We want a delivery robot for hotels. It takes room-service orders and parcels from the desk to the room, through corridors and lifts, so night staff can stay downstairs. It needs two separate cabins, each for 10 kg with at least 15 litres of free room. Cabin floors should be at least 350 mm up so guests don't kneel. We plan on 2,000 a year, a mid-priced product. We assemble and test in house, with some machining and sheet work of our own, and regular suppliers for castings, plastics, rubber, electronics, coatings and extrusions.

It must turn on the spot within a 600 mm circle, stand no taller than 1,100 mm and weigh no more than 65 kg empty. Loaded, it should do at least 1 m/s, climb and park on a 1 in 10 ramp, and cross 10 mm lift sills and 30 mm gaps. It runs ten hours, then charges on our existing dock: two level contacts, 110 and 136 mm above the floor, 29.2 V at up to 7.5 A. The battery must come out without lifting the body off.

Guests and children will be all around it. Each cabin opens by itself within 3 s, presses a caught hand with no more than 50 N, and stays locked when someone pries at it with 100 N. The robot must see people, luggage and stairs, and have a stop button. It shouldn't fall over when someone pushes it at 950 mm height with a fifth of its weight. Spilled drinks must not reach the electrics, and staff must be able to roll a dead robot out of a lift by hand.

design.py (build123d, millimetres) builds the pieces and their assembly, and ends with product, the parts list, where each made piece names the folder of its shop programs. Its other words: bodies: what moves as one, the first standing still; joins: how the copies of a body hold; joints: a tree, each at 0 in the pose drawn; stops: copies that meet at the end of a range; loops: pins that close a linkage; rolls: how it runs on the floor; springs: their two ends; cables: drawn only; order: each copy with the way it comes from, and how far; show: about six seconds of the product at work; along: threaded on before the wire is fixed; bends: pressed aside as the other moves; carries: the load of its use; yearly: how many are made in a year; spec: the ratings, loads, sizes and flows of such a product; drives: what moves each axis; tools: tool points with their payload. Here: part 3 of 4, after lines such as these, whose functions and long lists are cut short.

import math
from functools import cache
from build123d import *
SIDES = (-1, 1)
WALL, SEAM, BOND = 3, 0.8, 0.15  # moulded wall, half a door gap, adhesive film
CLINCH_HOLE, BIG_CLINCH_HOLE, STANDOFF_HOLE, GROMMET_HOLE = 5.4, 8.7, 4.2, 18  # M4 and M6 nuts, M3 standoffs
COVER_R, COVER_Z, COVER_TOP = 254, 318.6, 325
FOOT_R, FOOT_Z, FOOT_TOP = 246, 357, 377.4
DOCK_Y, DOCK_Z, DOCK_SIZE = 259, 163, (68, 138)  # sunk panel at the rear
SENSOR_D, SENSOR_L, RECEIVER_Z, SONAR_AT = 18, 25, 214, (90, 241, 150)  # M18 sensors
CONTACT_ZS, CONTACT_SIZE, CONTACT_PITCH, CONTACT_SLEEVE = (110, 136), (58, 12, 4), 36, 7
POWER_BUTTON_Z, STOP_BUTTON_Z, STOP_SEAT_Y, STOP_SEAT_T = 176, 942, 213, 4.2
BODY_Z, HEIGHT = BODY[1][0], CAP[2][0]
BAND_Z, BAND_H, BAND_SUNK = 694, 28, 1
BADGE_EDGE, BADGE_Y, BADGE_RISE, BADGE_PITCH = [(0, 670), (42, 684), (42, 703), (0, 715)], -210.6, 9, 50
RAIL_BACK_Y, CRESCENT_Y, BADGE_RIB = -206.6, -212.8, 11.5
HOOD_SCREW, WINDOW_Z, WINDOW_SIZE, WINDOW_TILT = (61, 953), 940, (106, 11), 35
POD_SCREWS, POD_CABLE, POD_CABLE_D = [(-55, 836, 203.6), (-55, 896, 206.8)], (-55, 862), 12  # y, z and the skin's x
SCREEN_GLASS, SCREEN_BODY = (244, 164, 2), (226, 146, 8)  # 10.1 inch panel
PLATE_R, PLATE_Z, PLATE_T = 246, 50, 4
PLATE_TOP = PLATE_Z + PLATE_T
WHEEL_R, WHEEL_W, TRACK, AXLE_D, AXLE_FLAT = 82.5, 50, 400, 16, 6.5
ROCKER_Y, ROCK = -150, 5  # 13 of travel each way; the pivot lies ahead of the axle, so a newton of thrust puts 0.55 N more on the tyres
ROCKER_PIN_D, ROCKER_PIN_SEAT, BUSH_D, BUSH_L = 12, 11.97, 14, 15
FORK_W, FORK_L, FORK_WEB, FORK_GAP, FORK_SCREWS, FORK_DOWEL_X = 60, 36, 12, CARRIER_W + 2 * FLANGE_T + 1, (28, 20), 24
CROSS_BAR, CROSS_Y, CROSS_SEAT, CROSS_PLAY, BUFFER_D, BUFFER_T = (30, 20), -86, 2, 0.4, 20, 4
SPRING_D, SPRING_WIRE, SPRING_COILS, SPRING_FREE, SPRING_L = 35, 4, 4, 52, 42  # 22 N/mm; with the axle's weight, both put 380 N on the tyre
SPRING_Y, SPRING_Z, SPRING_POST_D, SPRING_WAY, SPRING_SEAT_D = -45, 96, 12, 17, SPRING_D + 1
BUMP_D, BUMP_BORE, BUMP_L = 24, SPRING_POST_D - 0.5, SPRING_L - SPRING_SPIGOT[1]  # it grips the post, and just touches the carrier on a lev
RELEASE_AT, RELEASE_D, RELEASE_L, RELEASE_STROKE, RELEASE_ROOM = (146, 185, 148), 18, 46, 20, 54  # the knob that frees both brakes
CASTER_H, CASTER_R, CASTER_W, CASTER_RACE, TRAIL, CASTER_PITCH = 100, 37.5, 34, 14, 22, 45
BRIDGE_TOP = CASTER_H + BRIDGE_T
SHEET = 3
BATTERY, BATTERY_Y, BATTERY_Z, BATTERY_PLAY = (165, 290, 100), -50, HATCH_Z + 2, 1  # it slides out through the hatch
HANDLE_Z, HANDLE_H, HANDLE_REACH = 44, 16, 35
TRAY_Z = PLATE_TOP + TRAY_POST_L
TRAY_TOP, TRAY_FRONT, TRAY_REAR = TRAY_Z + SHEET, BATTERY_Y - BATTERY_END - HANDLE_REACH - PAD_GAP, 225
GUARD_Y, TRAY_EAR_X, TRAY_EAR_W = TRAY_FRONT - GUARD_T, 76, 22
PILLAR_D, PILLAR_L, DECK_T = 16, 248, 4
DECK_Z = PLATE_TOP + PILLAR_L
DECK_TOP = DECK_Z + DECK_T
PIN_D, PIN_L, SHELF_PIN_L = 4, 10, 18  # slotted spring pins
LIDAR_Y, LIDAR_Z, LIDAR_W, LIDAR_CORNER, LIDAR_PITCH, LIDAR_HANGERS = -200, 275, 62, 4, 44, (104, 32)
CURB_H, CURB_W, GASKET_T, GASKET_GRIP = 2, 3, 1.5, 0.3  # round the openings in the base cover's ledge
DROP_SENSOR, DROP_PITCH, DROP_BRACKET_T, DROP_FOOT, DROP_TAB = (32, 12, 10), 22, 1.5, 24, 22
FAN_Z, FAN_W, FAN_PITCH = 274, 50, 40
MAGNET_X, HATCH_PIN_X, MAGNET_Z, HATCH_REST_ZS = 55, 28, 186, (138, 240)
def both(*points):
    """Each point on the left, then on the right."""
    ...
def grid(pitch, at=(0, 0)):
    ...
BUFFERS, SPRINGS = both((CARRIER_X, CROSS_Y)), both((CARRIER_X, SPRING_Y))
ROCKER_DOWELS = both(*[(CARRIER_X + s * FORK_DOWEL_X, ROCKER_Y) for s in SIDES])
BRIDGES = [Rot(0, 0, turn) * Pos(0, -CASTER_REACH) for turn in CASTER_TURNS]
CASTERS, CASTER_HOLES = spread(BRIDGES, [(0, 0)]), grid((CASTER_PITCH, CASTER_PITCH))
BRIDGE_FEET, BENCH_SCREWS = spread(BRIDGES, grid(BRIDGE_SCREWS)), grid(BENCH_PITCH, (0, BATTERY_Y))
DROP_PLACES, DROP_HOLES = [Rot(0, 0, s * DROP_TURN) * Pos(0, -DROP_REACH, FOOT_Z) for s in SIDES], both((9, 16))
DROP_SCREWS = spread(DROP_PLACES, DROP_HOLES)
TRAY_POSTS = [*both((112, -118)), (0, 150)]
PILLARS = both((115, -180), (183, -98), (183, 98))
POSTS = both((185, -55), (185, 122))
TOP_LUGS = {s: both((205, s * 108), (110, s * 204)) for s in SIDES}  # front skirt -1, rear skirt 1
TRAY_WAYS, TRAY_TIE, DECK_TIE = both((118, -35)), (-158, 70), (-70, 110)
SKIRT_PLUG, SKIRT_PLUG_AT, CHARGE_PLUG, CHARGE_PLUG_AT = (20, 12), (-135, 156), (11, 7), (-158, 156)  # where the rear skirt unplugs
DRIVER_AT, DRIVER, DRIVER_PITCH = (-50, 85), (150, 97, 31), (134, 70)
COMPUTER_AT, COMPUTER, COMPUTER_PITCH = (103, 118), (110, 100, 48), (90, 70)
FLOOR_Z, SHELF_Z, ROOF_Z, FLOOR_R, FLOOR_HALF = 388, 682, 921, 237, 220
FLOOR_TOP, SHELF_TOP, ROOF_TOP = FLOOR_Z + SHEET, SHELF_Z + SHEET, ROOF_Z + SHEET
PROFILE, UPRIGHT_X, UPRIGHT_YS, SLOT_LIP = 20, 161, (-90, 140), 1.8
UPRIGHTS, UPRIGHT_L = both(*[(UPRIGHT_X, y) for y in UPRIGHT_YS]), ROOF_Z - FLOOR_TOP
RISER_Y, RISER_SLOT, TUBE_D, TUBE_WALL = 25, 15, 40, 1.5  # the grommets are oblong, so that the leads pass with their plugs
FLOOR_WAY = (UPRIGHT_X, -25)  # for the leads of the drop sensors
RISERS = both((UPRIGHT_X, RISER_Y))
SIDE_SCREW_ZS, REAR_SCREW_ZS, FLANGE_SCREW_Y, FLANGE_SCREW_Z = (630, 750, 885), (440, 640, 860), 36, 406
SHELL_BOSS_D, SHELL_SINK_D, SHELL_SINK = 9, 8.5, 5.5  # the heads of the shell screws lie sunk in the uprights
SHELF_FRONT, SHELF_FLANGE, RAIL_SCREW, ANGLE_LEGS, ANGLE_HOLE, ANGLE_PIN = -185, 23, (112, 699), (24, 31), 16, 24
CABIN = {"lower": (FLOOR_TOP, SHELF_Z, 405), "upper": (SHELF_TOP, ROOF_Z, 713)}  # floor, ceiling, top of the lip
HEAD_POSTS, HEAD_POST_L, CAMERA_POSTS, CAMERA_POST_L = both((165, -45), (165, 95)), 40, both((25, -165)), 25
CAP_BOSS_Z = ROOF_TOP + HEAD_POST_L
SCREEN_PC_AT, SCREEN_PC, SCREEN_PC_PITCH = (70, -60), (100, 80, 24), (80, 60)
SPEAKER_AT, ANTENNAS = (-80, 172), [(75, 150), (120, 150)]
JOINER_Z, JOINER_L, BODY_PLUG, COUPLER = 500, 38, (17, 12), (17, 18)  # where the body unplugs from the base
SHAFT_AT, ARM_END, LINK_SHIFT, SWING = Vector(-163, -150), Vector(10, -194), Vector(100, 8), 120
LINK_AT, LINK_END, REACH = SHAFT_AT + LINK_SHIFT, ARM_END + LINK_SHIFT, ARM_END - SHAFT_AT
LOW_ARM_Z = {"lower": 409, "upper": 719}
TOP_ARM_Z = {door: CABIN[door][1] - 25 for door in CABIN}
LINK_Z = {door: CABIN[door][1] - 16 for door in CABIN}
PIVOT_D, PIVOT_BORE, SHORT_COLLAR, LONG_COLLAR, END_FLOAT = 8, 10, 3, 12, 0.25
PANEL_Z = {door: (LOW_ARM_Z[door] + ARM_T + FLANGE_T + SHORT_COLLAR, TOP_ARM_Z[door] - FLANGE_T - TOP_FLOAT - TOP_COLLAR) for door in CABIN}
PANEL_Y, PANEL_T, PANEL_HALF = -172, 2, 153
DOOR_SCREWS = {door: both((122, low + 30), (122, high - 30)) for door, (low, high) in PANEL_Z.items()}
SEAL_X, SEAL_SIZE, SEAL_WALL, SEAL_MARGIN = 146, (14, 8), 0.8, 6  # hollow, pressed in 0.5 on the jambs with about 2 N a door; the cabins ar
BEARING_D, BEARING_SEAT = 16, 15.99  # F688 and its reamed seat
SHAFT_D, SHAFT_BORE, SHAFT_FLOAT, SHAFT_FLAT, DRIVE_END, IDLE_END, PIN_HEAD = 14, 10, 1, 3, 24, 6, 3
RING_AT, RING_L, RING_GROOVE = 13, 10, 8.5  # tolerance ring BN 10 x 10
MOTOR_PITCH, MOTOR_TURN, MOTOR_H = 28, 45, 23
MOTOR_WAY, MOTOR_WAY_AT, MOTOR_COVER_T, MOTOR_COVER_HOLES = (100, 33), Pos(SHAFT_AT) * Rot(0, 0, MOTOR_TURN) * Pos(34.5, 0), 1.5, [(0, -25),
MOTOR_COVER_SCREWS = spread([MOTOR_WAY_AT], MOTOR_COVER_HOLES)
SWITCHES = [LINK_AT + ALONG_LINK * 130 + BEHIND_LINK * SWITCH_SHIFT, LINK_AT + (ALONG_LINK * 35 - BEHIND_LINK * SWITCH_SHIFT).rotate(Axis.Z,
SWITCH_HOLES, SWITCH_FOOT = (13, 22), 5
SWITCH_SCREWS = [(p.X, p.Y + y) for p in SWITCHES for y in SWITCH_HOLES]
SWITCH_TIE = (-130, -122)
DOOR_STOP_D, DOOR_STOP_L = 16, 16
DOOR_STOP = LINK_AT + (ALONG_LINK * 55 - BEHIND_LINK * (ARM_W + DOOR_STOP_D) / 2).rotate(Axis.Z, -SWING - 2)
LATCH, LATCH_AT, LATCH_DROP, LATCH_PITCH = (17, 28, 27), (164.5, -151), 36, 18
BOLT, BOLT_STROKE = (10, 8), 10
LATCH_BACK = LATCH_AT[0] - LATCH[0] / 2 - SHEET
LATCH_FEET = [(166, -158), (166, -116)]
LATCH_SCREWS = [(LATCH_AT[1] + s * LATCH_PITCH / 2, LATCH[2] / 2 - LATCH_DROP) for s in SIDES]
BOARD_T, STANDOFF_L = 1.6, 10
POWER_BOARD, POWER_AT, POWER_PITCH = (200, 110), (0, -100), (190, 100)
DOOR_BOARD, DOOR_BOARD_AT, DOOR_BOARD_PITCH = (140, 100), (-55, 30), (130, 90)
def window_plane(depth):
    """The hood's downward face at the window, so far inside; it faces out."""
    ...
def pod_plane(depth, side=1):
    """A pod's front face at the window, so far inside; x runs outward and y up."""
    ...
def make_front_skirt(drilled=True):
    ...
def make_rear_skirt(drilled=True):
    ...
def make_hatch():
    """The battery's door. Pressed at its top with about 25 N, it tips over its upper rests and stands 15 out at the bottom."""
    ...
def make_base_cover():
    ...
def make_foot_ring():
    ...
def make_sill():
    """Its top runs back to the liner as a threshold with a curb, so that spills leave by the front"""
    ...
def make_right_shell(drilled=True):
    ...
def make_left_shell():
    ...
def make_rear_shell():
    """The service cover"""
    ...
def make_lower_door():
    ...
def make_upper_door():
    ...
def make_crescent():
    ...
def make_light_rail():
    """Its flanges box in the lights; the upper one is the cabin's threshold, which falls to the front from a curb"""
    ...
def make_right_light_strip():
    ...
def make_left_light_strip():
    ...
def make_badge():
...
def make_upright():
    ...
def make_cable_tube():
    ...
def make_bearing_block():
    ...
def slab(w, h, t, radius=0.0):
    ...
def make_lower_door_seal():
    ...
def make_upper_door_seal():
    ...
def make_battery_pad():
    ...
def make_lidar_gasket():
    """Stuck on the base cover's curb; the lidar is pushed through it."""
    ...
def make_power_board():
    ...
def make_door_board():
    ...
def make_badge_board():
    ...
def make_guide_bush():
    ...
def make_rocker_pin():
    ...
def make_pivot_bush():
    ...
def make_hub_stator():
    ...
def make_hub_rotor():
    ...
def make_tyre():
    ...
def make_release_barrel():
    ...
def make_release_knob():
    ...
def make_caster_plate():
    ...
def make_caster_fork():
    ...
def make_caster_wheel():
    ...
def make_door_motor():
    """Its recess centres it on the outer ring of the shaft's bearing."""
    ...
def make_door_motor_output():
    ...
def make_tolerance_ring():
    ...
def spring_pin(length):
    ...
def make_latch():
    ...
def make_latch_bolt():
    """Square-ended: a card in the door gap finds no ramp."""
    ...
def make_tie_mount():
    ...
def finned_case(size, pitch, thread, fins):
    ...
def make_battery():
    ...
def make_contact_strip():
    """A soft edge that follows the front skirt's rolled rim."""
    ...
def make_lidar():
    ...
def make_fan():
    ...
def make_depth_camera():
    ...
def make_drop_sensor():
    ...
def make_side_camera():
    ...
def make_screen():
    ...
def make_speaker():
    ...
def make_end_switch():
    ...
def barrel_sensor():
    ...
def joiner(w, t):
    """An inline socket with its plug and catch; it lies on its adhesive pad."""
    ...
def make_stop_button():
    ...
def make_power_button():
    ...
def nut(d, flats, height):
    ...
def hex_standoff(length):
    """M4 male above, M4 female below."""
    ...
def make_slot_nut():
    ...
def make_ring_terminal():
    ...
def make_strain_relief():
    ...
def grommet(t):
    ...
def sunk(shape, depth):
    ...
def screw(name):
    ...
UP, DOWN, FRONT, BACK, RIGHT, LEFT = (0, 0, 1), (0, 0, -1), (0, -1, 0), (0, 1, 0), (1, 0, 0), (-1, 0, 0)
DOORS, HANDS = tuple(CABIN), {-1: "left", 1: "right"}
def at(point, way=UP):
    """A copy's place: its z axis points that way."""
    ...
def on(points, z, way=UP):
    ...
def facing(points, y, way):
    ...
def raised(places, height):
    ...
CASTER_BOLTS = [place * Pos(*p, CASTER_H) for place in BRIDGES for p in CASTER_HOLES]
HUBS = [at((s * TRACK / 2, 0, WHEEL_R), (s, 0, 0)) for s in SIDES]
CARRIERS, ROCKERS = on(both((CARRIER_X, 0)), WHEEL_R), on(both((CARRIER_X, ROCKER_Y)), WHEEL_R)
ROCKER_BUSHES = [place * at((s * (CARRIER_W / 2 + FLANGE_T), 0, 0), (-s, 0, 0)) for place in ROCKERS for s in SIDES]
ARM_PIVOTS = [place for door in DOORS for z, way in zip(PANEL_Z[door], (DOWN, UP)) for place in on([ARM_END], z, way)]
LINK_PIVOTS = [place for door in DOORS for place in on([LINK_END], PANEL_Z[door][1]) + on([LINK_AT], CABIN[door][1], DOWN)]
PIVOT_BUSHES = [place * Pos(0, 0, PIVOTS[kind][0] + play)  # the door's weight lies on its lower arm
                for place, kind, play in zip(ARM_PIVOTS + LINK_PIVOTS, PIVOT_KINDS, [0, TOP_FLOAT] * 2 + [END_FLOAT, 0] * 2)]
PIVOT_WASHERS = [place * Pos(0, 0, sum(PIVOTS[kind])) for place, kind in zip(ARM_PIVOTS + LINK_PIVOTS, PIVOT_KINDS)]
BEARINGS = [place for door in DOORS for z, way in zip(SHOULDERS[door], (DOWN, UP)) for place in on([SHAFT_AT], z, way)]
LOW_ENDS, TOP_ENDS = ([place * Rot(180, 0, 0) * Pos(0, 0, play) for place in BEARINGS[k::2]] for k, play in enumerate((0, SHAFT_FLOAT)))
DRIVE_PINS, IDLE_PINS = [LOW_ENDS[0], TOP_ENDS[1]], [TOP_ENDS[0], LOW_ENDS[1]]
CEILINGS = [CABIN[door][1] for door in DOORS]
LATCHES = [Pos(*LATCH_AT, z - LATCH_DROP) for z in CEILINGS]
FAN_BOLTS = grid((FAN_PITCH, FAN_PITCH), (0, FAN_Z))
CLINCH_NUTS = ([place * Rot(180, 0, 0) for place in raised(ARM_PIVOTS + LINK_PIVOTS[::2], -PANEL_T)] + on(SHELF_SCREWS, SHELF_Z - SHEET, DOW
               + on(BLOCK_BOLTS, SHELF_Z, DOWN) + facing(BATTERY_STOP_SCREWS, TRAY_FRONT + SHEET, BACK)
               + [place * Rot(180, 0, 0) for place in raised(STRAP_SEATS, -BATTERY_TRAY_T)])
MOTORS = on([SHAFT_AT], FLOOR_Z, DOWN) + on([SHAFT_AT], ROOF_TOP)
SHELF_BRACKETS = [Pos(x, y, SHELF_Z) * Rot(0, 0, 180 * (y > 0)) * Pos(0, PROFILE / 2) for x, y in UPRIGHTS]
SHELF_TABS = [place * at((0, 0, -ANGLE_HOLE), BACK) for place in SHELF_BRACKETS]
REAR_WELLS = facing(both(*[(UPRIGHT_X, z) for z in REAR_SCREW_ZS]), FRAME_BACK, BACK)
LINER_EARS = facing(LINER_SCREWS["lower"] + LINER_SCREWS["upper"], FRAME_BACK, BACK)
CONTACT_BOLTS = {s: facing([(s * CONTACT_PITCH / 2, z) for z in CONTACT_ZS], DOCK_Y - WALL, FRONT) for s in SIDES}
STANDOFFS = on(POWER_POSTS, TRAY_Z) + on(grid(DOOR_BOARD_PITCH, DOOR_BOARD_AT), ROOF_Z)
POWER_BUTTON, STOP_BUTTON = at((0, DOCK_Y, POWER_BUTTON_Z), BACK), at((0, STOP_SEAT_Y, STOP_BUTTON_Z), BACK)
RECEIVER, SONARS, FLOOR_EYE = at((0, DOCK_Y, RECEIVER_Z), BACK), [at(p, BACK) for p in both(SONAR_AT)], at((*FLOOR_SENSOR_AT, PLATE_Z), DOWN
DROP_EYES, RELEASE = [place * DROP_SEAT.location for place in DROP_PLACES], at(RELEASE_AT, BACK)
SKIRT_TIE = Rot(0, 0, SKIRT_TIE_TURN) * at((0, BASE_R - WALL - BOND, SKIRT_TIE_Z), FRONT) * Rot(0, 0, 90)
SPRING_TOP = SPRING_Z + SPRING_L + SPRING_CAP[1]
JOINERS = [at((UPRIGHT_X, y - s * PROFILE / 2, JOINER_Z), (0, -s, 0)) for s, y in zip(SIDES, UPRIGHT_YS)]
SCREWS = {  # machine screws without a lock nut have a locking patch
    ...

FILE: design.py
    "Switch screw": ("ISO7380 M3x8", on(SWITCH_SCREWS, SHELF_Z - SWITCH_FOOT, DOWN) + on(SWITCH_SCREWS, ROOF_Z - SWITCH_FOOT, DOWN)),
    "Arm screw": ("ISO7380 M4x16", raised(ARM_PIVOTS[::2], sum(PIVOTS["arm"]) + 1)),
    "Top arm screw": ("ISO7380 M4x20", raised(ARM_PIVOTS[1::2], sum(PIVOTS["top"]) + 1)),
    "Link screw": ("ISO7380 M4x25", raised(LINK_PIVOTS[::2], sum(PIVOTS["link"]) + 1)),
    "Latch screw": ("ISO7380 M3x6", [at((LATCH_BACK, y, ceiling + z), LEFT) for ceiling in CEILINGS for y, z in LATCH_SCREWS]),
    "Latch foot screw": ("ISO7380 M3x6", on(LATCH_FEET, SHELF_TOP) + on(LATCH_FEET, ROOF_TOP)),
    "Door screw": ("TAPPING 4.2x16", facing(DOOR_SCREWS["lower"] + DOOR_SCREWS["upper"], PANEL_Y, BACK)),
    "Rail screw": ("TAPPING 4.2x16", facing(both(RAIL_SCREW), SHELF_FRONT + SHEET, BACK)),
    "Badge screw": ("TAPPING 2.9x9.5", facing(both((BADGE_PITCH / 2, BAND_Z)), RAIL_BACK_Y + BOARD_T, BACK)),
    "Shell screw": ("TAPPING 4.2x25", [at((x - math.copysign(PROFILE / 2 - SHELL_SINK, x), y, z), LEFT if x > 0 else RIGHT) for x, y in UPRIGHTS for z in SIDE_SCREW_ZS]),
    "Flange screw": ("TAPPING 4.2x13", [at((s * (FLOOR_HALF - SHEET), e * FLANGE_SCREW_Y, FLANGE_SCREW_Z), (-s, 0, 0)) for s in SIDES for e in SIDES]),
    "Pod screw": ("TAPPING 4.2x16", [at((s * (x - WALL - 0.5), y, z), (-s, 0, 0)) for s in SIDES for y, z, x in POD_SCREWS]),
    "Roof screw": ("ISO7380 M3x8", on(grid(SCREEN_PC_PITCH, SCREEN_PC_AT) + SPEAKER_SCREWS, ROOF_Z, DOWN)),
    "Head screw": ("ISO7380 M4x8", on(HEAD_POSTS, ROOF_Z, DOWN)),
    "Bracket screw": ("ISO7380 M4x8", on(CAMERA_POSTS, CAMERA_FOOT_Z, DOWN)),
    "Camera screw": ("ISO4762 M3x6", [CAMERA_SEAT.location * Pos(s * CAMERA_PITCH / 2, 0, -1.5) * Rot(180, 0, 0) for s in SIDES]),
    "Hood screw": ("TAPPING 2.9x13", facing(both(HOOD_SCREW), -208.85, BACK)),
    "Liner screw": ("ISO4762 M4x8", raised(LINER_EARS, WALL)),
    "Rear screw": ("ISO4762 M4x8", raised(REAR_WELLS, WALL)),
}


def each(shape, places):
    return [place * shape for place in places]


def screws(name):
    return each(screw(SCREWS[name][0]), SCREWS[name][1])


if __name__ == "__main__":
    assembly = Compound(children=[
        Pos(0, 0, PLATE_Z) * make_base_plate(),  # Base plate-1
        *each(sunk(sleeve(6, (BIG_CLINCH_HOLE, 0.9), (11, 4)), 0.9), on(BRIDGE_FEET, PLATE_Z, DOWN)),  # Bridge nut
        *each(make_caster_bridge(), raised(BRIDGES, PLATE_TOP)),  # Caster bridge
        *each(make_caster_plate(), raised(BRIDGES, CASTER_H)),  # Caster plate
        *each(make_caster_fork(), on(CASTERS, 0)),  # Caster fork
        *each(make_caster_wheel(), [at((x, y - TRAIL, CASTER_R), RIGHT) for x, y in CASTERS]),  # Caster wheel
        *each(nut(6, 10, 5.2), raised(CASTER_BOLTS, -2.5 - 5.2)),  # Caster nut
        Pos(0, 0, BRIDGE_TOP) * make_release_bracket(),  # Release bracket-1
        RELEASE * make_release_barrel(),  # Release barrel-1
        RELEASE * make_release_knob(),  # Release knob-1
        RELEASE * Pos(0, 0, -SHEET - 4) * nut(RELEASE_D, 24, 4),  # Release nut-1
        *each(make_rocker_block(), ROCKERS),  # Rocker block
        *each(make_rocker_pin(), [place * at((-FORK_W / 2, 0, 0), RIGHT) for place in ROCKERS]),  # Rocker pin
        *each(spring_pin(PIN_L), on(ROCKER_DOWELS, PLATE_Z)),  # Rocker dowel
        *each(sleeve(0, (BUFFER_D, BUFFER_T)), on(BUFFERS, PLATE_TOP)),  # Buffer
        *each(make_wheel_carrier(), CARRIERS),  # Wheel carrier
        Pos(0, CROSS_Y, WHEEL_R + CROSS_SEAT - CROSS_BAR[1]) * make_cross_bar(),  # Cross bar-1
        *each(make_spring_post(), on(SPRINGS, PLATE_TOP)),  # Spring post
        *each(sleeve(BUMP_BORE, (BUMP_D, BUMP_L)), on(SPRINGS, SPRING_Z)),  # Bump stop
        *each(make_spring(), on(SPRINGS, SPRING_Z)),  # Spring
        *each(make_spring_cap(), on(SPRINGS, SPRING_TOP, DOWN)),  # Spring cap
        *each(make_guide_bush(), ROCKER_BUSHES),  # Guide bush
        *each(make_axle_cap(), CARRIERS),  # Axle cap
        *each(make_hub_stator(), HUBS),  # Hub stator
        *each(make_hub_rotor(), HUBS),  # Hub rotor
        *each(make_tyre(), HUBS),  # Tyre
        Pos(0, BATTERY_Y, PLATE_TOP) * make_battery_tray(),  # Battery tray-1
        Pos(0, BATTERY_Y, BATTERY_Z) * make_battery(),  # Battery-1
        at((0, TRAY_FRONT, BATTERY_Z + HANDLE_Z), BACK) * make_battery_pad(),  # Battery pad-1
        Pos(0, BATTERY_Y, PLATE_TOP) * make_battery_strap(),  # Battery strap-1
        at((0, TRAY_FRONT, BATTERY_Z), FRONT) * make_battery_stop(),  # Battery stop-1
        *each(make_tray_post(), on(TRAY_POSTS, PLATE_TOP)),  # Tray post
        Pos(0, 0, TRAY_Z) * make_electronics_tray(),  # Electronics tray-1
        *each(sleeve(3, (STANDOFF_HOLE, STANDOFF_L)), STANDOFFS),  # Board standoff
        Pos(*POWER_AT, TRAY_Z + STANDOFF_L) * make_power_board(),  # Power board-1
        Pos(*DRIVER_AT, TRAY_TOP) * finned_case(DRIVER, DRIVER_PITCH, 4, 15),  # Servo driver-1
        Pos(*COMPUTER_AT, TRAY_TOP) * finned_case(COMPUTER, COMPUTER_PITCH, 4, 11),  # Navigation computer-1
        at((0, TRAY_REAR - SHEET, FAN_Z), FRONT) * make_fan(),  # Fan-1
        Pos(*SKIRT_PLUG_AT, TRAY_TOP) * joiner(*SKIRT_PLUG),  # Skirt plug-1
        Pos(*CHARGE_PLUG_AT, TRAY_TOP) * joiner(*CHARGE_PLUG),  # Charge plug-1
        *each(make_strain_relief(), on(TRAY_WAYS, TRAY_Z) + on([FLOOR_WAY], FLOOR_Z)),  # Strain relief
        *each(make_tie_mount(), [Pos(*TRAY_TIE, TRAY_TOP), *[at((*SWITCH_TIE, z), DOWN) * Rot(0, 0, 90) for z in CEILINGS], at((*DECK_TIE, DECK_Z), DOWN), SKIRT_TIE]),  # Tie mount
        *each(grommet(SHEET), on(RISERS, FLOOR_Z) + on(RISERS, SHELF_Z) + on(RISERS, ROOF_Z)),  # Grommet
        *each(make_pillar(), on(PILLARS, PLATE_TOP)),  # Pillar
        Pos(0, 0, DECK_Z) * make_deck(),  # Deck-1
        *each(spring_pin(PIN_L), on(TOP_LUGS[-1] + TOP_LUGS[1], DECK_TOP, DOWN)),  # Skirt pin
        Pos(*RISERS[1], DECK_Z) * grommet(DECK_T),  # Deck grommet-1
        Pos(0, LIDAR_Y, DECK_Z) * make_lidar_bracket(),  # Lidar bracket-1
        Pos(0, LIDAR_Y, LIDAR_Z) * make_lidar(),  # Lidar-1
        *each(make_post(), on(POSTS, DECK_TOP)),  # Post
        Pos(*RISERS[1], DECK_TOP) * make_cable_tube(),  # Cable tube-1
        Location() * make_front_skirt(),  # Front skirt-1
        Location() * make_contact_strip(),  # Contact strip-1
        Location() * make_rear_skirt(),  # Rear skirt-1
        Location() * make_hatch(),  # Hatch-1
        *each(sleeve(0, (10, 3)), facing(both((MAGNET_X, MAGNET_Z)), GUARD_Y, FRONT)),  # Magnet
        *each(make_charging_contact(), facing([(0, z) for z in CONTACT_ZS], DOCK_Y, BACK)),  # Charging contact
        *each(sleeve(4.3, (CONTACT_SLEEVE, WALL)), raised(CONTACT_BOLTS[-1] + CONTACT_BOLTS[1], -WALL)),  # Contact sleeve
        *each(sleeve(4.3, (12, 1)), CONTACT_BOLTS[-1]),  # Contact washer
        *each(make_ring_terminal(), CONTACT_BOLTS[1]),  # Ring terminal
        POWER_BUTTON * make_power_button(),  # Power button-1
        POWER_BUTTON * Pos(0, 0, -WALL - 3) * nut(19, 22, 3),  # Power button nut-1
        RECEIVER * barrel_sensor(),  # Dock receiver-1
        *each(barrel_sensor(), SONARS),  # Sonar
        FLOOR_EYE * barrel_sensor(),  # Floor sensor-1
        *each(nut(SENSOR_D, 24, 4), raised([RECEIVER, *SONARS], -WALL - 4) + raised([FLOOR_EYE], -PLATE_T - 4)),  # Sensor nut
        Location() * make_base_cover(),  # Base cover-1
        Pos(0, LIDAR_Y, COVER_TOP + CURB_H) * make_lidar_gasket(),  # Lidar gasket-1
        Location() * make_foot_ring(),  # Foot ring-1
        *each(make_drop_bracket(), DROP_PLACES),  # Drop bracket
        *each(make_drop_sensor(), DROP_EYES),  # Drop sensor
        MOTOR_WAY_AT * Pos(0, 0, FOOT_Z - MOTOR_COVER_T) * make_motor_cover(),  # Motor cover-1
        Pos(0, 0, FLOOR_Z) * make_floor(),  # Floor-1
        *each(make_upright(), [Pos(x, y, FLOOR_TOP) * Rot(0, 0, 180 * (x < 0)) for x, y in UPRIGHTS]),  # Upright
        *each(make_slot_nut(), raised(SHELF_TABS + REAR_WELLS + LINER_EARS, -SLOT_LIP)),  # Slot nut
        *each(make_shelf_bracket(), SHELF_BRACKETS),  # Shelf bracket
        *each(spring_pin(SHELF_PIN_L), [place * at((0, SHEET + 1, -ANGLE_PIN), FRONT) for place in SHELF_BRACKETS]),  # Shelf pin
        JOINERS[0] * joiner(*BODY_PLUG),  # Body plug-1
        JOINERS[1] * joiner(*COUPLER),  # Network coupler-1
        Pos(0, 0, SHELF_Z) * make_shelf(),  # Shelf-1
        Pos(0, 0, ROOF_Z) * make_roof(),  # Roof-1
        Pos(SHAFT_AT + (0, 0, SHELF_TOP)) * make_bearing_block(),  # Bearing block-1
        *each(sleeve(12.05, (18, 1), (BEARING_D, 4)), BEARINGS),  # Bearing outer ring
        *each(sleeve(PIVOT_D, (12, 5)), BEARINGS),  # Bearing inner ring
        *each(make_door_motor(), [place * Rot(0, 0, s * MOTOR_TURN) for s, place in zip(SIDES, MOTORS)]),  # Door motor
        *each(make_door_motor_output(), MOTORS),  # Door motor output
        LOW_ENDS[0] * Pos(0, 0, PIN_HEAD) * make_lower_shaft(),  # Lower shaft-1
        LOW_ENDS[1] * Pos(0, 0, PIN_HEAD) * make_upper_shaft(),  # Upper shaft-1
        *each(make_drive_pin(), DRIVE_PINS),  # Drive pin
        *each(make_idle_pin(), IDLE_PINS),  # Idle pin
        *each(make_tolerance_ring(), raised(DRIVE_PINS, RING_AT)),  # Tolerance ring
        *each(sleeve(0, (4, 30)), raised(LINK_PIVOTS[1::2], -SHEET)),  # Anchor stud
        *each(nut(4, 7, 5), raised(LINK_PIVOTS[1::2], sum(PIVOTS["link"]) + 1) + facing(FAN_BOLTS, TRAY_REAR - SHEET - 15, FRONT)),  # Lock nut
        *each(sleeve(0, (5, 15)), [place for z in CEILINGS for place in on([DOOR_STOP], z + SHEET, DOWN)]),  # Stop stud
        *each(sleeve(5, (DOOR_STOP_D, DOOR_STOP_L)), [place for z in CEILINGS for place in on([DOOR_STOP], z, DOWN)]),  # Door stop
        *each(make_latch_bracket(), [Pos(0, 0, z) for z in CEILINGS]),  # Latch bracket
        *each(make_latch(), LATCHES),  # Latch
        *each(make_latch_bolt(), LATCHES),  # Latch bolt
        *each(make_door_arm(), [Pos(SHAFT_AT + (0, 0, z[door])) for door in DOORS for z in (LOW_ARM_Z, TOP_ARM_Z)]),  # Door arm
        *each(make_guide_link(), [Pos(LINK_AT + (0, 0, LINK_Z[door])) for door in DOORS]),  # Guide link
        *each(make_arm_pivot(), ARM_PIVOTS[::2]),  # Arm pivot
        *each(make_top_pivot(), ARM_PIVOTS[1::2]),  # Top pivot
        *each(make_link_pivot(), LINK_PIVOTS),  # Link pivot
        *each(make_pivot_bush(), PIVOT_BUSHES),  # Pivot bush

        *each(sleeve(4.3, (12, 1)), PIVOT_WASHERS),  # Pivot washer
        *each(sunk(sleeve(4, (CLINCH_HOLE, 0.9), (7.9, 2)), 0.9), CLINCH_NUTS),  # Clinch nut
        Pos(0, 0, PANEL_Z["lower"][0]) * make_lower_door_carrier(),  # Lower door carrier-1
        Pos(0, 0, PANEL_Z["upper"][0]) * make_upper_door_carrier(),  # Upper door carrier-1
        *each(make_lower_door_seal(), on(both((SEAL_X, PANEL_Y + SEAL_SIZE[1] / 2)), PANEL_Z["lower"][0] + SEAL_MARGIN)),  # Lower door seal
        *each(make_upper_door_seal(), on(both((SEAL_X, PANEL_Y + SEAL_SIZE[1] / 2)), PANEL_Z["upper"][0] + SEAL_MARGIN)),  # Upper door seal
        Location() * make_lower_door(),  # Lower door-1
        Location() * make_upper_door(),  # Upper door-1
        at((0, CRESCENT_Y, BAND_Z), FRONT) * make_crescent(),  # Crescent-1
        *each(make_end_switch(), [p * Rot(0, 180, 0) for door in DOORS for p in on(SWITCHES, CABIN[door][1])]),  # End switch
        Location() * make_lower_liner(),  # Lower liner-1
        Location() * make_upper_liner(),  # Upper liner-1
        Location() * make_sill(),  # Sill-1
        Location() * make_left_shell(),  # Left shell-1
        Location() * make_right_shell(),  # Right shell-1
        Location() * make_rear_shell(),  # Rear shell-1
        Location() * make_light_rail(),  # Light rail-1
        Location() * make_left_light_strip(),  # Left light strip-1
        Location() * make_right_light_strip(),  # Right light strip-1
        at((0, SHELF_FRONT, BAND_Z), FRONT) * slab(200, 10, 3),  # Front light bar-1
        *each(slab(10, 250, 3), [at((s * (UPRIGHT_X + PROFILE / 2), RISER_Y, BAND_Z), (s, 0, 0)) for s in SIDES]),  # Side light bar
        at((0, BADGE_Y, BAND_Z), FRONT) * make_badge(),  # Badge-1
        at((0, RAIL_BACK_Y + BOARD_T, BAND_Z), FRONT) * make_badge_board(),  # Badge board-1
        Location() * make_left_pod(),  # Left pod-1
        Location() * make_right_pod(),  # Right pod-1
        *each(make_pod_window(), [pod_plane(0.25, s).location for s in SIDES]),  # Pod window
        *each(make_side_camera(), [pod_plane(10.5, s).location for s in SIDES]),  # Side camera
        Pos(*DOOR_BOARD_AT, ROOF_Z + STANDOFF_L) * make_door_board(),  # Door board-1
        Pos(*SCREEN_PC_AT, ROOF_TOP) * Rot(0, 0, 180) * finned_case(SCREEN_PC, SCREEN_PC_PITCH, 3, 9),  # Screen computer-1
        Pos(*SPEAKER_AT, ROOF_TOP) * make_speaker(),  # Speaker-1
        *each(sleeve(0, (32, 10), (12, 22)), on(ANTENNAS, ROOF_TOP)),  # Antenna
        STOP_BUTTON * make_stop_button(),  # Stop button-1
        STOP_BUTTON * Pos(0, 0, -STOP_SEAT_T - 5) * nut(22, 27, 5),  # Stop button nut-1
        Location() * make_cap(),  # Cap-1
        *each(sunk(sleeve(4, (5, 8)), 8), on(HEAD_POSTS + CAMERA_POSTS, CAP_BOSS_Z, DOWN) + on(MOTOR_COVER_SCREWS + DROP_SCREWS, FOOT_Z, DOWN)),  # Insert
        *each(hex_standoff(HEAD_POST_L), on(HEAD_POSTS, ROOF_TOP)),  # Head standoff
        *each(hex_standoff(CAMERA_POST_L), on(CAMERA_POSTS, CAP_BOSS_Z - CAMERA_POST_L)),  # Camera standoff
        Pos(0, 0, HEIGHT - SCREEN_GLASS[2]) * make_screen(),  # Screen-1
        Location() * make_camera_bracket(),  # Camera bracket-1
        CAMERA_SEAT.location * make_depth_camera(),  # Depth camera-1
        Location() * make_hood(),  # Hood-1
        window_plane(4).location * make_hood_window(),  # Hood window-1
        *screws("Caster screw"),  # Caster screw
        *screws("Bridge screw"),  # Bridge screw
        *screws("Cross bar screw"),  # Cross bar screw
        *screws("Spring post screw"),  # Spring post screw
        *screws("Spring cap screw"),  # Spring cap screw
        *screws("Rocker screw"),  # Rocker screw
        *screws("Tray screw"),  # Tray screw
        *screws("Pillar screw"),  # Pillar screw
        *screws("Axle screw"),  # Axle screw
        *screws("Bench screw"),  # Bench screw
        *screws("Strap screw"),  # Strap screw
        *screws("Battery stop screw"),  # Battery stop screw
        *screws("Case screw"),  # Case screw
        *screws("Board screw"),  # Board screw
        *screws("Fan screw"),  # Fan screw
        *screws("Lidar screw"),  # Lidar screw
        *screws("Hanger screw"),  # Hanger screw
        *screws("Post screw"),  # Post screw
        *screws("Skirt foot screw"),  # Skirt foot screw
        *screws("Cover screw"),  # Cover screw
        *screws("Contact screw"),  # Contact screw
        *screws("Upright screw"),  # Upright screw
        *screws("Foot ring screw"),  # Foot ring screw
        *screws("Sill screw"),  # Sill screw
        *screws("Drop bracket screw"),  # Drop bracket screw
        *screws("Drop sensor screw"),  # Drop sensor screw
        *screws("Motor screw"),  # Motor screw
        *screws("Motor cover screw"),  # Motor cover screw
        *screws("Angle screw"),  # Angle screw
        *screws("Shelf screw"),  # Shelf screw
        *screws("Block screw"),  # Block screw
        *screws("Switch screw"),  # Switch screw
        *screws("Arm screw"),  # Arm screw
        *screws("Top arm screw"),  # Top arm screw
        *screws("Link screw"),  # Link screw
        *screws("Latch screw"),  # Latch screw
        *screws("Latch foot screw"),  # Latch foot screw
        *screws("Door screw"),  # Door screw
        *screws("Rail screw"),  # Rail screw
        *screws("Badge screw"),  # Badge screw
        *screws("Shell screw"),  # Shell screw
        *screws("Flange screw"),  # Flange screw
        *screws("Pod screw"),  # Pod screw
        *screws("Roof screw"),  # Roof screw
        *screws("Head screw"),  # Head screw
        *screws("Bracket screw"),  # Bracket screw
        *screws("Camera screw"),  # Camera screw
        *screws("Hood screw"),  # Hood screw
        *screws("Liner screw"),  # Liner screw
        *screws("Rear screw"),  # Rear screw
    ])


# The product

def n(piece, *numbers):
    return [f"{piece}-{k}" for k in numbers or (1,)]


def run(piece, first, count):
    return n(piece, *range(first, first + count))


def every(piece):
    return run(piece, 1, len(SCREWS[piece][1]))


def made(material, finish, *names):
    return {name: {"folder": name.lower().replace(" ", "_"), "material": material, "finish": finish} for name in names}


def unit(name, finish, grams, material="ABS", **more):
    return {"bought": name, "finish": finish, "grams": grams, "material": material, **more}


def threads(d, points, start, end, male=False, pitch=None):
    return [{"male": male, "d": d, "pitch": pitch or {3: 0.5, 4: 0.7, 5: 0.8}[d], "from": [*p, start], "to": [*p, end]} for p in points]


WHITE, GREY, GREEN, DARK, CENTRE = "#f1eff2 plastic", "#a29fa4 paint", "#10b58c plastic", "#121216 plastic", [(0, 0)]
HUB_MOTOR = "6.5 inch hub servo motor 24 V 200 W, 5.5 N m, with built-in spring-applied 5 N m brake and its cable release, tyre, sealed bearings, Hall sensors and 4096 line encoder"
DOOR_MOTOR = "worm gear motor 24 V 8 W, 500:1, 8 rpm, self-locking, hollow 8 mm D output, Hall encoder"
SOLENOID = "solenoid bolt 24 V 6 W, 10 mm stroke, square end, spring return, locked without power, with bolt contact"
PULL_KNOB = "turn-to-lock pull knob M18, 20 mm stroke, with twin Bowden cables"
CASTER, BEARING = "swivel plate castor 75 mm, polyurethane, 500 N", "flanged ball bearing F688-2RS 8x16x5"
PIECES = {
    **made("ABS", WHITE, "Front skirt", "Rear skirt", "Hatch", "Base cover", "Foot ring", "Sill", "Left shell", "Right shell", "Rear shell",
           "Lower door", "Upper door", "Left pod", "Right pod"),
    **made("ABS", "#d5d6d8 plastic", "Lower liner", "Upper liner"),
    **made("PC-ABS", GREY, "Cap", "Hood"),
    **made("PC", "#f6f8f8 plastic", "Light rail"),
    **made("PC", GREEN, "Badge"),
    **made("acrylic", "#f6f8f8 plastic", "Left light strip", "Right light strip"),
    **made("acrylic", GREEN, "Crescent"),
    **made("acrylic", DARK, "Pod window", "Hood window"),
    **made("mild steel S235", "black paint", "Base plate"),
    **made("mild steel S235", "zinc steel", "Caster bridge"),
    **made("structural steel S355", "zinc steel", "Door arm", "Guide link", "Lower shaft", "Upper shaft"),
    **made("steel DC01", "zinc steel", "Battery tray", "Battery strap", "Battery stop", "Electronics tray", "Lidar bracket", "Camera bracket",
           "Latch bracket", "Release bracket", "Drop bracket", "Motor cover", "Floor", "Shelf", "Shelf bracket", "Roof"),
    **made("aluminium 5052-H32", "aluminium", "Lower door carrier", "Upper door carrier"),
    **made("aluminium 6061-T6", "aluminium", "Deck", "Pillar", "Tray post", "Wheel carrier", "Cross bar", "Rocker block", "Axle cap", "Spring post", "Spring cap", "Bearing block"),
    **made("spring steel", "blackened steel", "Spring"),
    **made("aluminium 6063-T6", "aluminium", "Upright", "Cable tube"),
    **made("stainless steel 303", "stainless steel", "Drive pin", "Idle pin"),
    **made("free-cutting steel 11SMnPb30", "zinc steel", "Post"),
    **made("brass C360", "brass", "Arm pivot", "Top pivot", "Link pivot"),
    **made("brass C260", "nickel", "Charging contact"),
    **made("silicone", "black rubber", "Lower door seal", "Upper door seal"),
    **made("foam", "black foam", "Battery pad"),
    **made("rubber", "black rubber", "Lidar gasket"),
    **made("FR4", "green", "Power board", "Door board", "Badge board"),
    "Hub stator": unit(HUB_MOTOR, "steel", 1700, "steel"),
    "Hub rotor": unit(HUB_MOTOR, "aluminium", 1200, "aluminium"),
    "Tyre": unit(HUB_MOTOR, "black rubber", 400, "rubber"),
    "Release barrel": unit(PULL_KNOB, "zinc steel", 90, "steel", threads=threads(RELEASE_D, CENTRE, 0, -RELEASE_L, True, 1)),
    "Release knob": unit(PULL_KNOB, "black plastic", 20, "PA6"),
    "Release nut": unit("panel nut M18x1", "zinc steel", 7, "steel", threads=threads(RELEASE_D, CENTRE, 0, 4, pitch=1)),
    "Bump stop": unit("cellular polyurethane bump stop 24x38 for a 12 mm rod, 20 N/mm", "#d9c27a foam", 6, "foam"),
    "Caster plate": unit(CASTER, "zinc steel", 130, "steel"),
    "Caster fork": unit(CASTER, "zinc steel", 160, "steel"),
    "Caster wheel": unit(CASTER, "#8d8888 plastic", 170, "PA6"),
    "Door motor": unit(DOOR_MOTOR, "zinc steel", 170, "steel"),
    "Door motor output": unit(DOOR_MOTOR, "steel", 25, "steel"),
    "Latch": unit(SOLENOID, "zinc steel", 36, "steel", threads=[{"male": False, "d": 3, "pitch": 0.5, "from": [-LATCH[0] / 2, y, z], "to": [5 - LATCH[0] / 2, y, z]}
                                                                for y, z in both((LATCH_PITCH / 2, LATCH[2] / 2))]),
    "Latch bolt": unit(SOLENOID, "steel", 10, "steel"),
    "Tolerance ring": unit("split tolerance ring BN 10x10, corrugated spring strip, 4 N m", "stainless steel", 0.5, "stainless steel", flexible=True),
    **{name: unit(f"slotted spring pin ISO 8752 {PIN_D}x{length}", "blackened steel", 0.06 * length, "spring steel")
       for name, length in (("Skirt pin", PIN_L), ("Rocker dowel", PIN_L), ("Shelf pin", SHELF_PIN_L))},
    "Door stop": unit("round standoff 16x16, M5 female", "zinc steel", 23, "steel", threads=threads(5, CENTRE, 0, DOOR_STOP_L)),
    "Bearing outer ring": unit(BEARING, "steel", 3, "steel"),
    "Bearing inner ring": unit(BEARING, "steel", 2, "steel"),
    "Battery": unit("LiFePO4 battery pack 25.6 V 30 Ah with BMS protection, thermistor, charge gauge on CAN and switch input", "#24406e plastic", 6000),
    "Servo driver": unit("dual hub servo driver 24 V, 2 x 15 A, 30 A peak, CAN, two quick-stop inputs, two brake outputs", "black paint", 450, "aluminium", threads=threads(4, grid(DRIVER_PITCH), 0, 8)),
    "Navigation computer": unit("embedded computer 12 V 20 W with inertial unit, CAN and Ethernet", "dark grey paint", 750, "aluminium", threads=threads(4, grid(COMPUTER_PITCH), 0, 8)),
    "Screen computer": unit("Android computer 12 V 8 W with Wi-Fi, 4G and amplifier", "dark grey paint", 220, "aluminium", threads=threads(3, grid(SCREEN_PC_PITCH), 0, 8)),
    "Lidar": unit("planar lidar 270 degrees 10 m, 12 V 4 W", DARK, 250, threads=threads(3, grid((LIDAR_PITCH, LIDAR_PITCH)), 0, 8)),
    "Depth camera": unit("USB depth camera module 87 x 58 degrees, 5 V 2 W", DARK, 30, "aluminium", threads=threads(3, both((CAMERA_PITCH / 2, 0)), 0, 6)),
    "Side camera": unit("USB time-of-flight camera module 5 V 1 W, self-adhesive", DARK, 18),
    **{name: unit(f"{kind} M18, 12 V 0.3 W, NPN output", DARK, 20, threads=threads(SENSOR_D, CENTRE, 0, -SENSOR_L, True, 1))
       for name, kind in (("Dock receiver", "infrared beacon receiver"), ("Sonar", "ultrasonic range sensor 2 m"), ("Floor sensor", "infrared drop sensor 100 mm"))},
    "Drop sensor": unit("time-of-flight range sensor 2 m, 100 Hz, 12 V 0.3 W, NPN output, with plug", DARK, 8, threads=threads(3, both((DROP_PITCH / 2, 0)), 0, 6)),
    "Sensor nut": unit("panel nut M18x1", "black plastic", 1.5, threads=threads(SENSOR_D, CENTRE, 0, 4, pitch=1)),
    "Body plug": unit("inline connector pair Micro-Fit 3.0, 10 way, with self-adhesive holder", "black plastic", 8, "PA6"),
    "Skirt plug": unit("inline connector pair Micro-Fit 3.0, 12 way, with self-adhesive holder", "black plastic", 9, "PA6"),
    "Charge plug": unit("inline connector pair XT30, 15 A, with self-adhesive holder", "yellow plastic", 4, "PA6"),
    "Network coupler": unit("inline RJ45 coupler with self-adhesive holder", "black plastic", 12),
    "Screen": unit("10.1 inch touch screen 12 V 4 W with cover glass and bonding tape", DARK, 420, "glass"),
    "Speaker": unit("boxed speaker 4 ohm 3 W", "black plastic", 60, threads=threads(3, both((25, 0)), 0, 8)),
    "Antenna": unit("self-adhesive Wi-Fi and 4G antenna", "black plastic", 20),
    "Fan": unit("fan 50 x 15, 12 V 1.5 W", "black plastic", 30),
    "End switch": unit("inductive proximity sensor 12 V NPN, 4 mm range", "#d9a514 plastic", 12),
    "Front light bar": unit("self-adhesive LED bar 200 mm 12 V 1.5 W", "white plastic", 12, "aluminium"),
    "Side light bar": unit("self-adhesive LED bar 250 mm 12 V 2 W", "white plastic", 15, "aluminium"),
    "Stop button": unit("emergency stop button 22 mm, latching, 2 NC, 24 V 3 A", "red plastic", 45, threads=threads(22, CENTRE, 0, -16, True, 1)),
    "Stop button nut": unit("panel nut M22x1", "black plastic", 4, threads=threads(22, CENTRE, 0, 5, pitch=1)),
    "Power button": unit("latching push button switch 19 mm, 24 V 3 A", "stainless steel", 22, "stainless steel", threads=threads(19, CENTRE, 0, -14, True, 1)),
    "Power button nut": unit("panel nut M19x1", "nickel", 4, "brass", threads=threads(19, CENTRE, 0, 3, pitch=1)),
    "Ring terminal": unit("crimp ring terminal M4, 2.5 mm2", "tin", 2, "copper"),
    "Contact sleeve": unit("spacer 4.3x7x3", "brass", 0.6, "brass"),
    "Contact washer": unit("washer ISO 7093 M4", "zinc steel", 0.8, "steel"),
    "Strain relief": unit("split rubber strain relief grommet 7x18, 3 mm groove", "black rubber", 2, "rubber"),
    "Tie mount": unit("self-adhesive tie mount 19x19 with cable tie", "white plastic", 1, "PA6"),
    "Guide bush": unit("polymer flanged bush 12x14x15", "#d8cf9a plastic", 1, "acetal (POM)"),
    "Pivot bush": unit("polymer flanged bush 8x10x4", "dark grey plastic", 0.3, "acetal (POM)"),
    "Pivot washer": unit("washer ISO 7093 M4", "zinc steel", 0.8, "steel"),
    "Buffer": unit("self-adhesive rubber pad 20x4", "black rubber", 1.5, "rubber"),
    "Contact strip": unit("self-adhesive safety contact edge 24x12, 815 mm long, 8.2 kohm end resistor, with lead and plug", "black rubber", 200, "rubber"),
    "Grommet": unit("oblong push-in rubber grommet for an 18x33 hole, 3 mm groove", "black rubber", 1.8, "rubber"),
    "Deck grommet": unit("oblong push-in rubber grommet for an 18x33 hole, 4 mm groove", "black rubber", 2, "rubber"),
    "Slot nut": unit("spring-ball T-slot nut M4, slot 5", "zinc steel", 2.5, "steel", threads=threads(4, CENTRE, 1, -3.2)),
    **{name: unit(f"hexagon standoff M4x{length}, male-female", "brass", length / 3, "brass", threads=threads(4, CENTRE, 0, 10) + threads(4, CENTRE, length, length + 6, True))
       for name, length in (("Head standoff", HEAD_POST_L), ("Camera standoff", CAMERA_POST_L))},
    **{name: {"bought": size} for name, size in (("Caster nut", "ISO4032 M6"), ("Board standoff", "STANDOFF M3x10"), ("Clinch nut", "CLINCH M4"),
                                                 ("Insert", "INSERT M4x8"), ("Magnet", "MAGNET 10x3"), ("Bridge nut", "CLINCH M6"), ("Lock nut", "ISO10511 M4"),
                                                 ("Anchor stud", "STUD M4x30"), ("Stop stud", "STUD M5x15"), ("Rocker pin", f"ISO2338 {ROCKER_PIN_D}x{FORK_W}"))},
    **{name: {"bought": size} for name, (size, _) in SCREWS.items()},
}

bodies, joints, joins, stops, loops, springs, bends, drives, rolling, order = {"frame": ["Base plate-1"]}, [], [], [], [], [], [], [], [], []


def joint(name, kind, carrier, point, axis, copies, **more):
    bodies[name] = copies
    joints.append({"name": name, "type": kind, "on": carrier, "moves": name, "at": list(point), "axis": axis, **more})


def join(how, copies, to):
    joins.extend([copy, to, how] for copy in copies)


def put(copies, way=None, travel=40):
    return {"put": [copies] if isinstance(copies, str) else copies, **({"from": list(way), "travel": travel} if way else {})}


def aside(name, *steps):
    order.append({"group": name, "steps": list(steps)})


def caster(i, name, *brackets):
    """Its two joints, and its assembly on the bench to its bridge."""
    plate, fork, wheel, bridge = (f"Caster {piece}-{i + 1}" for piece in ("plate", "fork", "wheel", "bridge"))
    centre = Vector(CASTERS[i])
    joint(f"{name} swivel", "hinge", "frame", centre + (0, 0, CASTER_H - CASTER_RACE - 2), UP, [fork])
    joint(f"{name} wheel", "hinge", f"{name} swivel", centre + (0, -TRAIL, CASTER_R), RIGHT, [wheel])
    rolling.append([f"{name} wheel", wheel])
    nuts = [put(f"Caster nut-{j + 1}", (CASTER_BOLTS[j].position - centre - (0, 0, CASTER_H)).normalized()) for j in range(4 * i, 4 * i + 4)]
    aside(name, put([plate, fork, wheel]), *nuts, *[put(seat, UP, 60) for seat in (bridge, *brackets)], put(run("Caster screw", 4 * i + 1, 4), UP))


# The frame stands on its three casters; springs press the swing axle with both drive wheels to the floor between them
caster(0, "front caster")
caster(1, "left caster")
caster(2, "right caster", "Release bracket-1")
joint("suspension", "hinge", "frame", (0, ROCKER_Y, WHEEL_R), RIGHT, ["Cross bar-1", *every("Cross bar screw")], range=[-ROCK, ROCK], holds_by="load")  # the floor sets it
for i, s in enumerate(SIDES):
    k, hand = i + 1, HANDS[s]
    carrier, block, pin, stator, rotor, tyre = (f"{piece}-{k}" for piece in ("Wheel carrier", "Rocker block", "Rocker pin", "Hub stator", "Hub rotor", "Tyre"))
    wheel, bushes, axle_screws = f"{hand} wheel", run("Guide bush", 2 * i + 1, 2), run("Axle screw", 4 * i + 1, 4)
    bodies["suspension"] += [carrier, stator, f"Axle cap-{k}", *bushes, *axle_screws]
    joint(wheel, "hinge", "suspension", HUBS[i].position, RIGHT, [rotor, tyre])
    join("press", bushes, carrier)
    join("press", [pin], block)
    springs.append({"copy": f"Spring-{k}", "from": ["suspension", [*SPRINGS[i], SPRING_Z]], "to": ["frame", [*SPRINGS[i], SPRING_Z + SPRING_L]]})
    bends.append([f"Bump stop-{k}", carrier])
    stops += [{"joint": "suspension", "at": -ROCK, "between": ["Cross bar-1", f"Buffer-{k}"]}, {"joint": "suspension", "at": ROCK, "between": [carrier, f"Bump stop-{k}"]}]
    drives.append({"joint": wheel, "by": [stator, rotor], "rated": 5.5, "peak": 12, "speed": 840, "brake": True})  # the driver ramps at 0.8 m/s2, 0.3 on slopes; rated torque is for the quick stop, the peak for sills
    rolling.append([wheel, tyre])
    aside(f"{hand} drive", put(carrier), put(bushes[0], LEFT), put(bushes[1], RIGHT), put(block, DOWN), put(pin, RIGHT, 70),
          put([stator, rotor, tyre], DOWN, 100), put(f"Axle cap-{k}", DOWN), put(axle_screws, DOWN))
aside("axle", put("Cross bar-1"), put("@left drive", UP, 100), put("@right drive", UP, 100), put(every("Cross bar screw"), UP))  # tightened once both blocks sit on their dowels

# Pulled and turned, the knob holds both brakes off without power. Before each start the driver tries the brakes, and won't drive while they are off
joint("brake release", "slide", "frame", RELEASE_AT, BACK, ["Release knob-1"], range=[0, RELEASE_STROKE], holds_by=["Release knob-1", "Release barrel-1"])
stops += [{"joint": "brake release", "at": end, "between": ["Release knob-1", "Release barrel-1"]} for end in (0, RELEASE_STROKE)]
SWIVELS = [f"{name} caster swivel" for name in ("front", *HANDS.values())]

# Doors
for i, door in enumerate(DOORS):
    k, title = i + 1, door.title()
    shaft, carrier, skin_copy, link, output = f"{title} shaft-1", f"{title} door carrier-1", f"{title} door-1", f"Guide link-{k}", f"Door motor output-{k}"
    arms, rings, bushes, washers, nuts = (run(piece, 2 * i + 1, 2) for piece in ("Door arm", "Bearing inner ring", "Pivot bush", "Pivot washer", "Clinch nut"))
    pivots, bolts = [f"Arm pivot-{k}", f"Top pivot-{k}"], [f"Arm screw-{k}", f"Top arm screw-{k}"]
    link_bushes, link_pivot, link_washer, link_nut = run("Pivot bush", 2 * i + 5, 2), f"Link pivot-{2 * i + 1}", f"Pivot washer-{2 * i + 5}", f"Clinch nut-{k + 4}"
    seals, skin_screws, trim = run(f"{title} door seal", 1, 2), run("Door screw", 4 * i + 1, 4), ["Crescent-1"] * (door == "lower")
    drive_pin, idle_pin, clutch, latch, bolt = (f"{piece}-{k}" for piece in ("Drive pin", "Idle pin", "Tolerance ring", "Latch", "Latch bolt"))
    (low, high), (motor_side, far_side) = PANEL_Z[door], ((DOWN, UP), (UP, DOWN))[i]
    joint(f"{door} latch", "slide", "frame", LATCHES[i].position, UP, [bolt], range=[0, BOLT_STROKE])  # without power, the goods come out with the liner at the rear
    stops += [{"joint": f"{door} latch", "at": end, "between": [bolt, latch]} for end in (0, BOLT_STROKE)]
    drives.append({"joint": f"{door} latch", "by": [latch, bolt], "rated": 2, "peak": 5, "speed": 100})
    joint(f"{door} door", "hinge", "frame", SHAFT_AT + (0, 0, (low + high) / 2), DOWN, [shaft, output, drive_pin, idle_pin, clutch, *arms, *rings, *bushes], range=[0, SWING],
          after={f"{door} latch": BOLT_STROKE})
    joint(f"{door} panel", "hinge", f"{door} door", ARM_END + (0, 0, (low + high) / 2), UP,
          [carrier, skin_copy, *trim, *seals, *skin_screws, *pivots, *washers, *bolts, *nuts, link_pivot, link_washer, link_nut, f"Link screw-{k}"])
    joint(f"{door} link", "hinge", "frame", LINK_AT + (0, 0, LINK_Z[door]), DOWN, [link, *link_bushes])
    loops.append({"between": [f"{door} link", f"{door} panel"], "at": list(LINK_END + (0, 0, LINK_Z[door])), "axis": UP})
    drives.append({"joint": f"{door} door", "by": [f"Door motor-{k}", output], "rated": 2, "peak": 3, "speed": 48,
                   "brake": True})
    join("weld", arms, shaft)  # TIG fillets; the eyes and seats are reamed afterwards
    join("glue", [idle_pin], shaft)  # retaining compound
    join("press", [shaft, drive_pin], clutch)  # the ring's waves grip, and slip at 4 N m when a hand forces the door
    for ring_copy, pin in ((rings[i], drive_pin), (rings[1 - i], idle_pin)):
        join("glue", [ring_copy], pin)  # removable retaining compound
    join("press", link_bushes, link)
    join("press", [*nuts, link_nut], carrier)  # clinched
    join("glue", seals, carrier)
    join("glue", trim, skin_copy)
    for arm, bush in zip(arms, bushes):
        join("press", [bush], arm)
    aside(f"{door} leaf", put(carrier), put(nuts[0], UP, 15), put([nuts[1], link_nut], DOWN, 15), put(skin_copy, FRONT, 80), put(skin_screws, BACK), put(seals, BACK),
          *[put(copy, FRONT) for copy in trim])
    aside(f"{door} guide", put(link), put(link_bushes[0], DOWN), put(link_bushes[1], UP))
    aside(f"{door} weldment", put(shaft), put(arms[0], DOWN, 60), put(arms[1], UP, 60))
    aside(f"{door} clutch", put(drive_pin), put(clutch, far_side, 25))
    aside(f"{door} lock", put(f"Latch bracket-{k}"), put([latch, bolt], RIGHT), put(run("Latch screw", 2 * i + 1, 2), LEFT))
    aside(f"{door} door set", put(f"@{door} weldment"), put(f"@{door} clutch", motor_side), put(idle_pin, far_side),
          put(bushes[0], UP, 15), put(bushes[1], DOWN, 15), put(pivots[0], UP, 15), put(pivots[1], DOWN, 15),
          put(f"@{door} leaf", FRONT, 80), put(washers[0], DOWN), put(bolts[0], DOWN), put([washers[1], link_pivot], UP), put(bolts[1], UP),
          put(f"@{door} guide", UP), put([link_washer, f"Link pivot-{2 * i + 2}"], UP), put(f"Link screw-{k}", UP))

for k, seat in enumerate(("Floor-1", "Shelf-1", "Bearing block-1", "Roof-1"), 1):
    join("press", n("Bearing outer ring", k), seat)
for plate, copies in {"Base plate-1": run("Bridge nut", 1, 12), "Battery tray-1": run("Clinch nut", 15, 4), "Electronics tray-1": run("Board standoff", 1, 6) + n("Clinch nut", 13, 14),
                      "Shelf-1": ["Anchor stud-1", "Stop stud-1", *n("Clinch nut", 11, 12)], "Roof-1": ["Anchor stud-2", "Stop stud-2", *run("Board standoff", 7, 4)],
                      **{f"Shelf bracket-{k}": n("Clinch nut", k + 6) for k in range(1, 5)}}.items():
    join("press", copies, plate)  # clinched
join("press", run("Skirt pin", 1, 8), "Deck-1")
join("press", run("Rocker dowel", 1, 4), "Base plate-1")
for k in range(1, 5):
    join("press", n("Shelf pin", k), f"Upright-{k}")
for moulding, copies in (("Cap-1", run("Insert", 1, 6)), ("Foot ring-1", run("Insert", 7, 6))):
    join("press", copies, moulding)  # knurled and melted in
join("glue", n("Magnet", 1, 2), "Hatch-1")
join("magnet", n("Magnet", 1, 2), "Battery stop-1")
join("glue", n("Battery pad"), "Battery stop-1")
join("glue", n("Lidar gasket"), "Base cover-1")
join("glue", n("Contact strip"), "Front skirt-1")
join("glue", ["Skirt plug-1", "Charge plug-1"], "Electronics tray-1")
join("glue", n("Body plug"), "Upright-3")
join("glue", n("Network coupler"), "Upright-4")
for k, plate in enumerate(("Electronics tray-1", "Shelf-1", "Roof-1", "Deck-1", "Rear skirt-1"), 1):
    join("glue", n("Tie mount", k), plate)
join("glue", n("Buffer", 1, 2), "Base plate-1")
join("glue", n("Screen"), "Cap-1")
join("glue", n("Hood window"), "Hood-1")
join("glue", n("Antenna", 1, 2), "Roof-1")
join("glue", n("Front light bar"), "Shelf-1")

# Side shells with their pods
for i, s in enumerate(SIDES):
    k, hand, out, inward = i + 1, HANDS[s], (s, 0, 0), (-s, 0, 0)
    shell, pod, strip = (f"{hand.title()} {piece}-1" for piece in ("shell", "pod", "light strip"))
    join("glue", [strip], shell)
    join("glue", [f"Pod window-{k}", f"Side camera-{k}"], pod)
    join("glue", run("Upright", 2 * i + 1, 2), f"Side light bar-{k}")
    aside(f"{hand} pod", put(pod), put(f"Pod window-{k}", FRONT), put(f"Side camera-{k}", inward, 60))
    aside(f"{hand} side", put(shell), put(strip, inward, 60), put(f"@{hand} pod", out), put(run("Pod screw", 2 * i + 1, 2), inward))


def bearing(k, way):
    return put(n("Bearing outer ring", k) + n("Bearing inner ring", k), way, 15)


def ceiling_fittings(k):
    return [put([f"Anchor stud-{k}", f"Stop stud-{k}"], UP), put([f"Door stop-{k}", f"Tie mount-{k + 1}"], DOWN), put(f"@{DOORS[k - 1]} lock", DOWN),
            put(run("Latch foot screw", 2 * k - 1, 2), UP)]


aside("tray", put("Electronics tray-1"), put(run("Board standoff", 1, 6), DOWN), put(n("Clinch nut", 13, 14), BACK), put([*n("Strain relief", 1, 2), "Tie mount-1", "Skirt plug-1", "Charge plug-1"], UP),
      put(["Power board-1", "Servo driver-1", "Navigation computer-1"], UP), put(run("Board screw", 1, 6), UP), put(every("Case screw"), DOWN),
      put("Fan-1", UP, 80), put(every("Fan screw"), BACK), put(run("Lock nut", 3, 4), FRONT, 15))
aside("bench", put("Battery tray-1"), put(n("Clinch nut", 15, 16), RIGHT), put(n("Clinch nut", 17, 18), LEFT), put("Battery strap-1", UP),
      put(n("Strap screw", 1, 2), LEFT), put(n("Strap screw", 3, 4), RIGHT))
aside("guard", put("Battery stop-1"), put("Battery pad-1", BACK))
for k, way in enumerate((BACK, FRONT) * 2, 1):
    aside(f"angle {k}", put(f"Shelf bracket-{k}"), put(f"Clinch nut-{k + 6}", DOWN))
    aside(f"upright {k}", put(f"Upright-{k}"), put(f"Shelf pin-{k}", way))
for k in (1, 2):
    aside(f"drop sensor {k}", put(f"Drop bracket-{k}"), put(f"Drop sensor-{k}", Plane(DROP_EYES[k - 1]).z_dir), put(run("Drop sensor screw", 2 * k - 1, 2), -Plane(DROP_EYES[k - 1]).z_dir, 15))
aside("foot", put("Foot ring-1"), put(run("Insert", 7, 6), DOWN), put("Motor cover-1", DOWN), put("@drop sensor 1", DOWN), put("@drop sensor 2", DOWN),
      put(every("Motor cover screw") + every("Drop bracket screw"), DOWN))
aside("lidar", put("Lidar bracket-1"), put("Lidar-1", UP), put(every("Lidar screw"), DOWN))
aside("deck", put("Deck-1"), put([*run("Post", 1, 4), *run("Skirt pin", 1, 8), "Deck grommet-1"], UP), put([*run("Post screw", 1, 4), "Tie mount-4"], DOWN),
      put("@lidar", DOWN, 70), put(every("Hanger screw"), DOWN))
aside("rear skirt", put("Rear skirt-1"), put([*n("Charging contact", 1, 2), "Power button-1", "Dock receiver-1", *n("Sonar", 1, 2)], BACK), put(run("Contact sleeve", 1, 4), FRONT),
      put([*n("Ring terminal", 1, 2), *n("Contact washer", 1, 2), "Power button nut-1", *run("Sensor nut", 1, 3)], FRONT), put(every("Contact screw"), FRONT),
      put("Tie mount-5", Plane(SKIRT_TIE).z_dir))
aside("front skirt", put("Front skirt-1"), put("Contact strip-1", FRONT))
aside("hatch", put("Hatch-1"), put(n("Magnet", 1, 2), BACK))
aside("floor", put("Floor-1"), bearing(1, UP), put([*n("Grommet", 1, 2), "Strain relief-3"], UP), *[put(f"@upright {k}", UP) for k in range(1, 5)], put(run("Upright screw", 1, 4), DOWN),
      *[put(n("Slot nut", *row), UP, UPRIGHT_L) for row in ((1, 2, 3, 4, 5, 8), (6, 9), (11, 12), (7, 10), (13, 14))],
      *[put(copy, way) for k, way in enumerate((BACK, FRONT) * 2, 1) for copy in (f"@angle {k}", f"Angle screw-{k}")],
      put(["Door motor-1", "Door motor output-1"], DOWN), put(n("Motor screw", 1, 2), DOWN), put("Body plug-1", BACK), put("Network coupler-1", FRONT))
aside("shelf", put("Shelf-1"), put(n("Clinch nut", 11, 12), DOWN), *ceiling_fittings(1), bearing(2, DOWN), put(["Bearing block-1", *n("Grommet", 3, 4)], UP), put(every("Block screw"), UP), bearing(3, UP),
      put(n("End switch", 1, 2), DOWN), put(run("Switch screw", 1, 4), DOWN), put("Front light bar-1", FRONT))

aside("roof", put("Roof-1"), *ceiling_fittings(2), bearing(4, DOWN), put(run("Board standoff", 7, 4) + n("End switch", 3, 4), DOWN),
      put(["Door board-1", "Screen computer-1", "Speaker-1", *n("Antenna", 1, 2), *n("Grommet", 5, 6)], UP),
      put(run("Board screw", 7, 4), UP), put(every("Roof screw") + run("Switch screw", 5, 4), DOWN))
aside("rail", put("Light rail-1"), put("Badge-1", FRONT), put("Badge board-1", BACK), put(every("Badge screw"), BACK))
aside("camera", put("Camera bracket-1"), put("Depth camera-1", tuple(CAMERA_SEAT.z_dir)), put(every("Camera screw"), tuple(-CAMERA_SEAT.z_dir), 15))
aside("hood", put("Hood-1"), put("Hood window-1", BACK))
aside("head", put("Cap-1"), put(run("Insert", 1, 6), DOWN), put(run("Head standoff", 1, 4) + n("Camera standoff", 1, 2), DOWN), put("Screen-1", UP),
      put("@camera", DOWN, 70), put(every("Bracket screw"), DOWN), put("@hood", FRONT), put(every("Hood screw"), BACK, 20))
aside("rear", put("Rear shell-1"), put("Stop button-1", BACK, 50), put("Stop button nut-1", FRONT, 50))
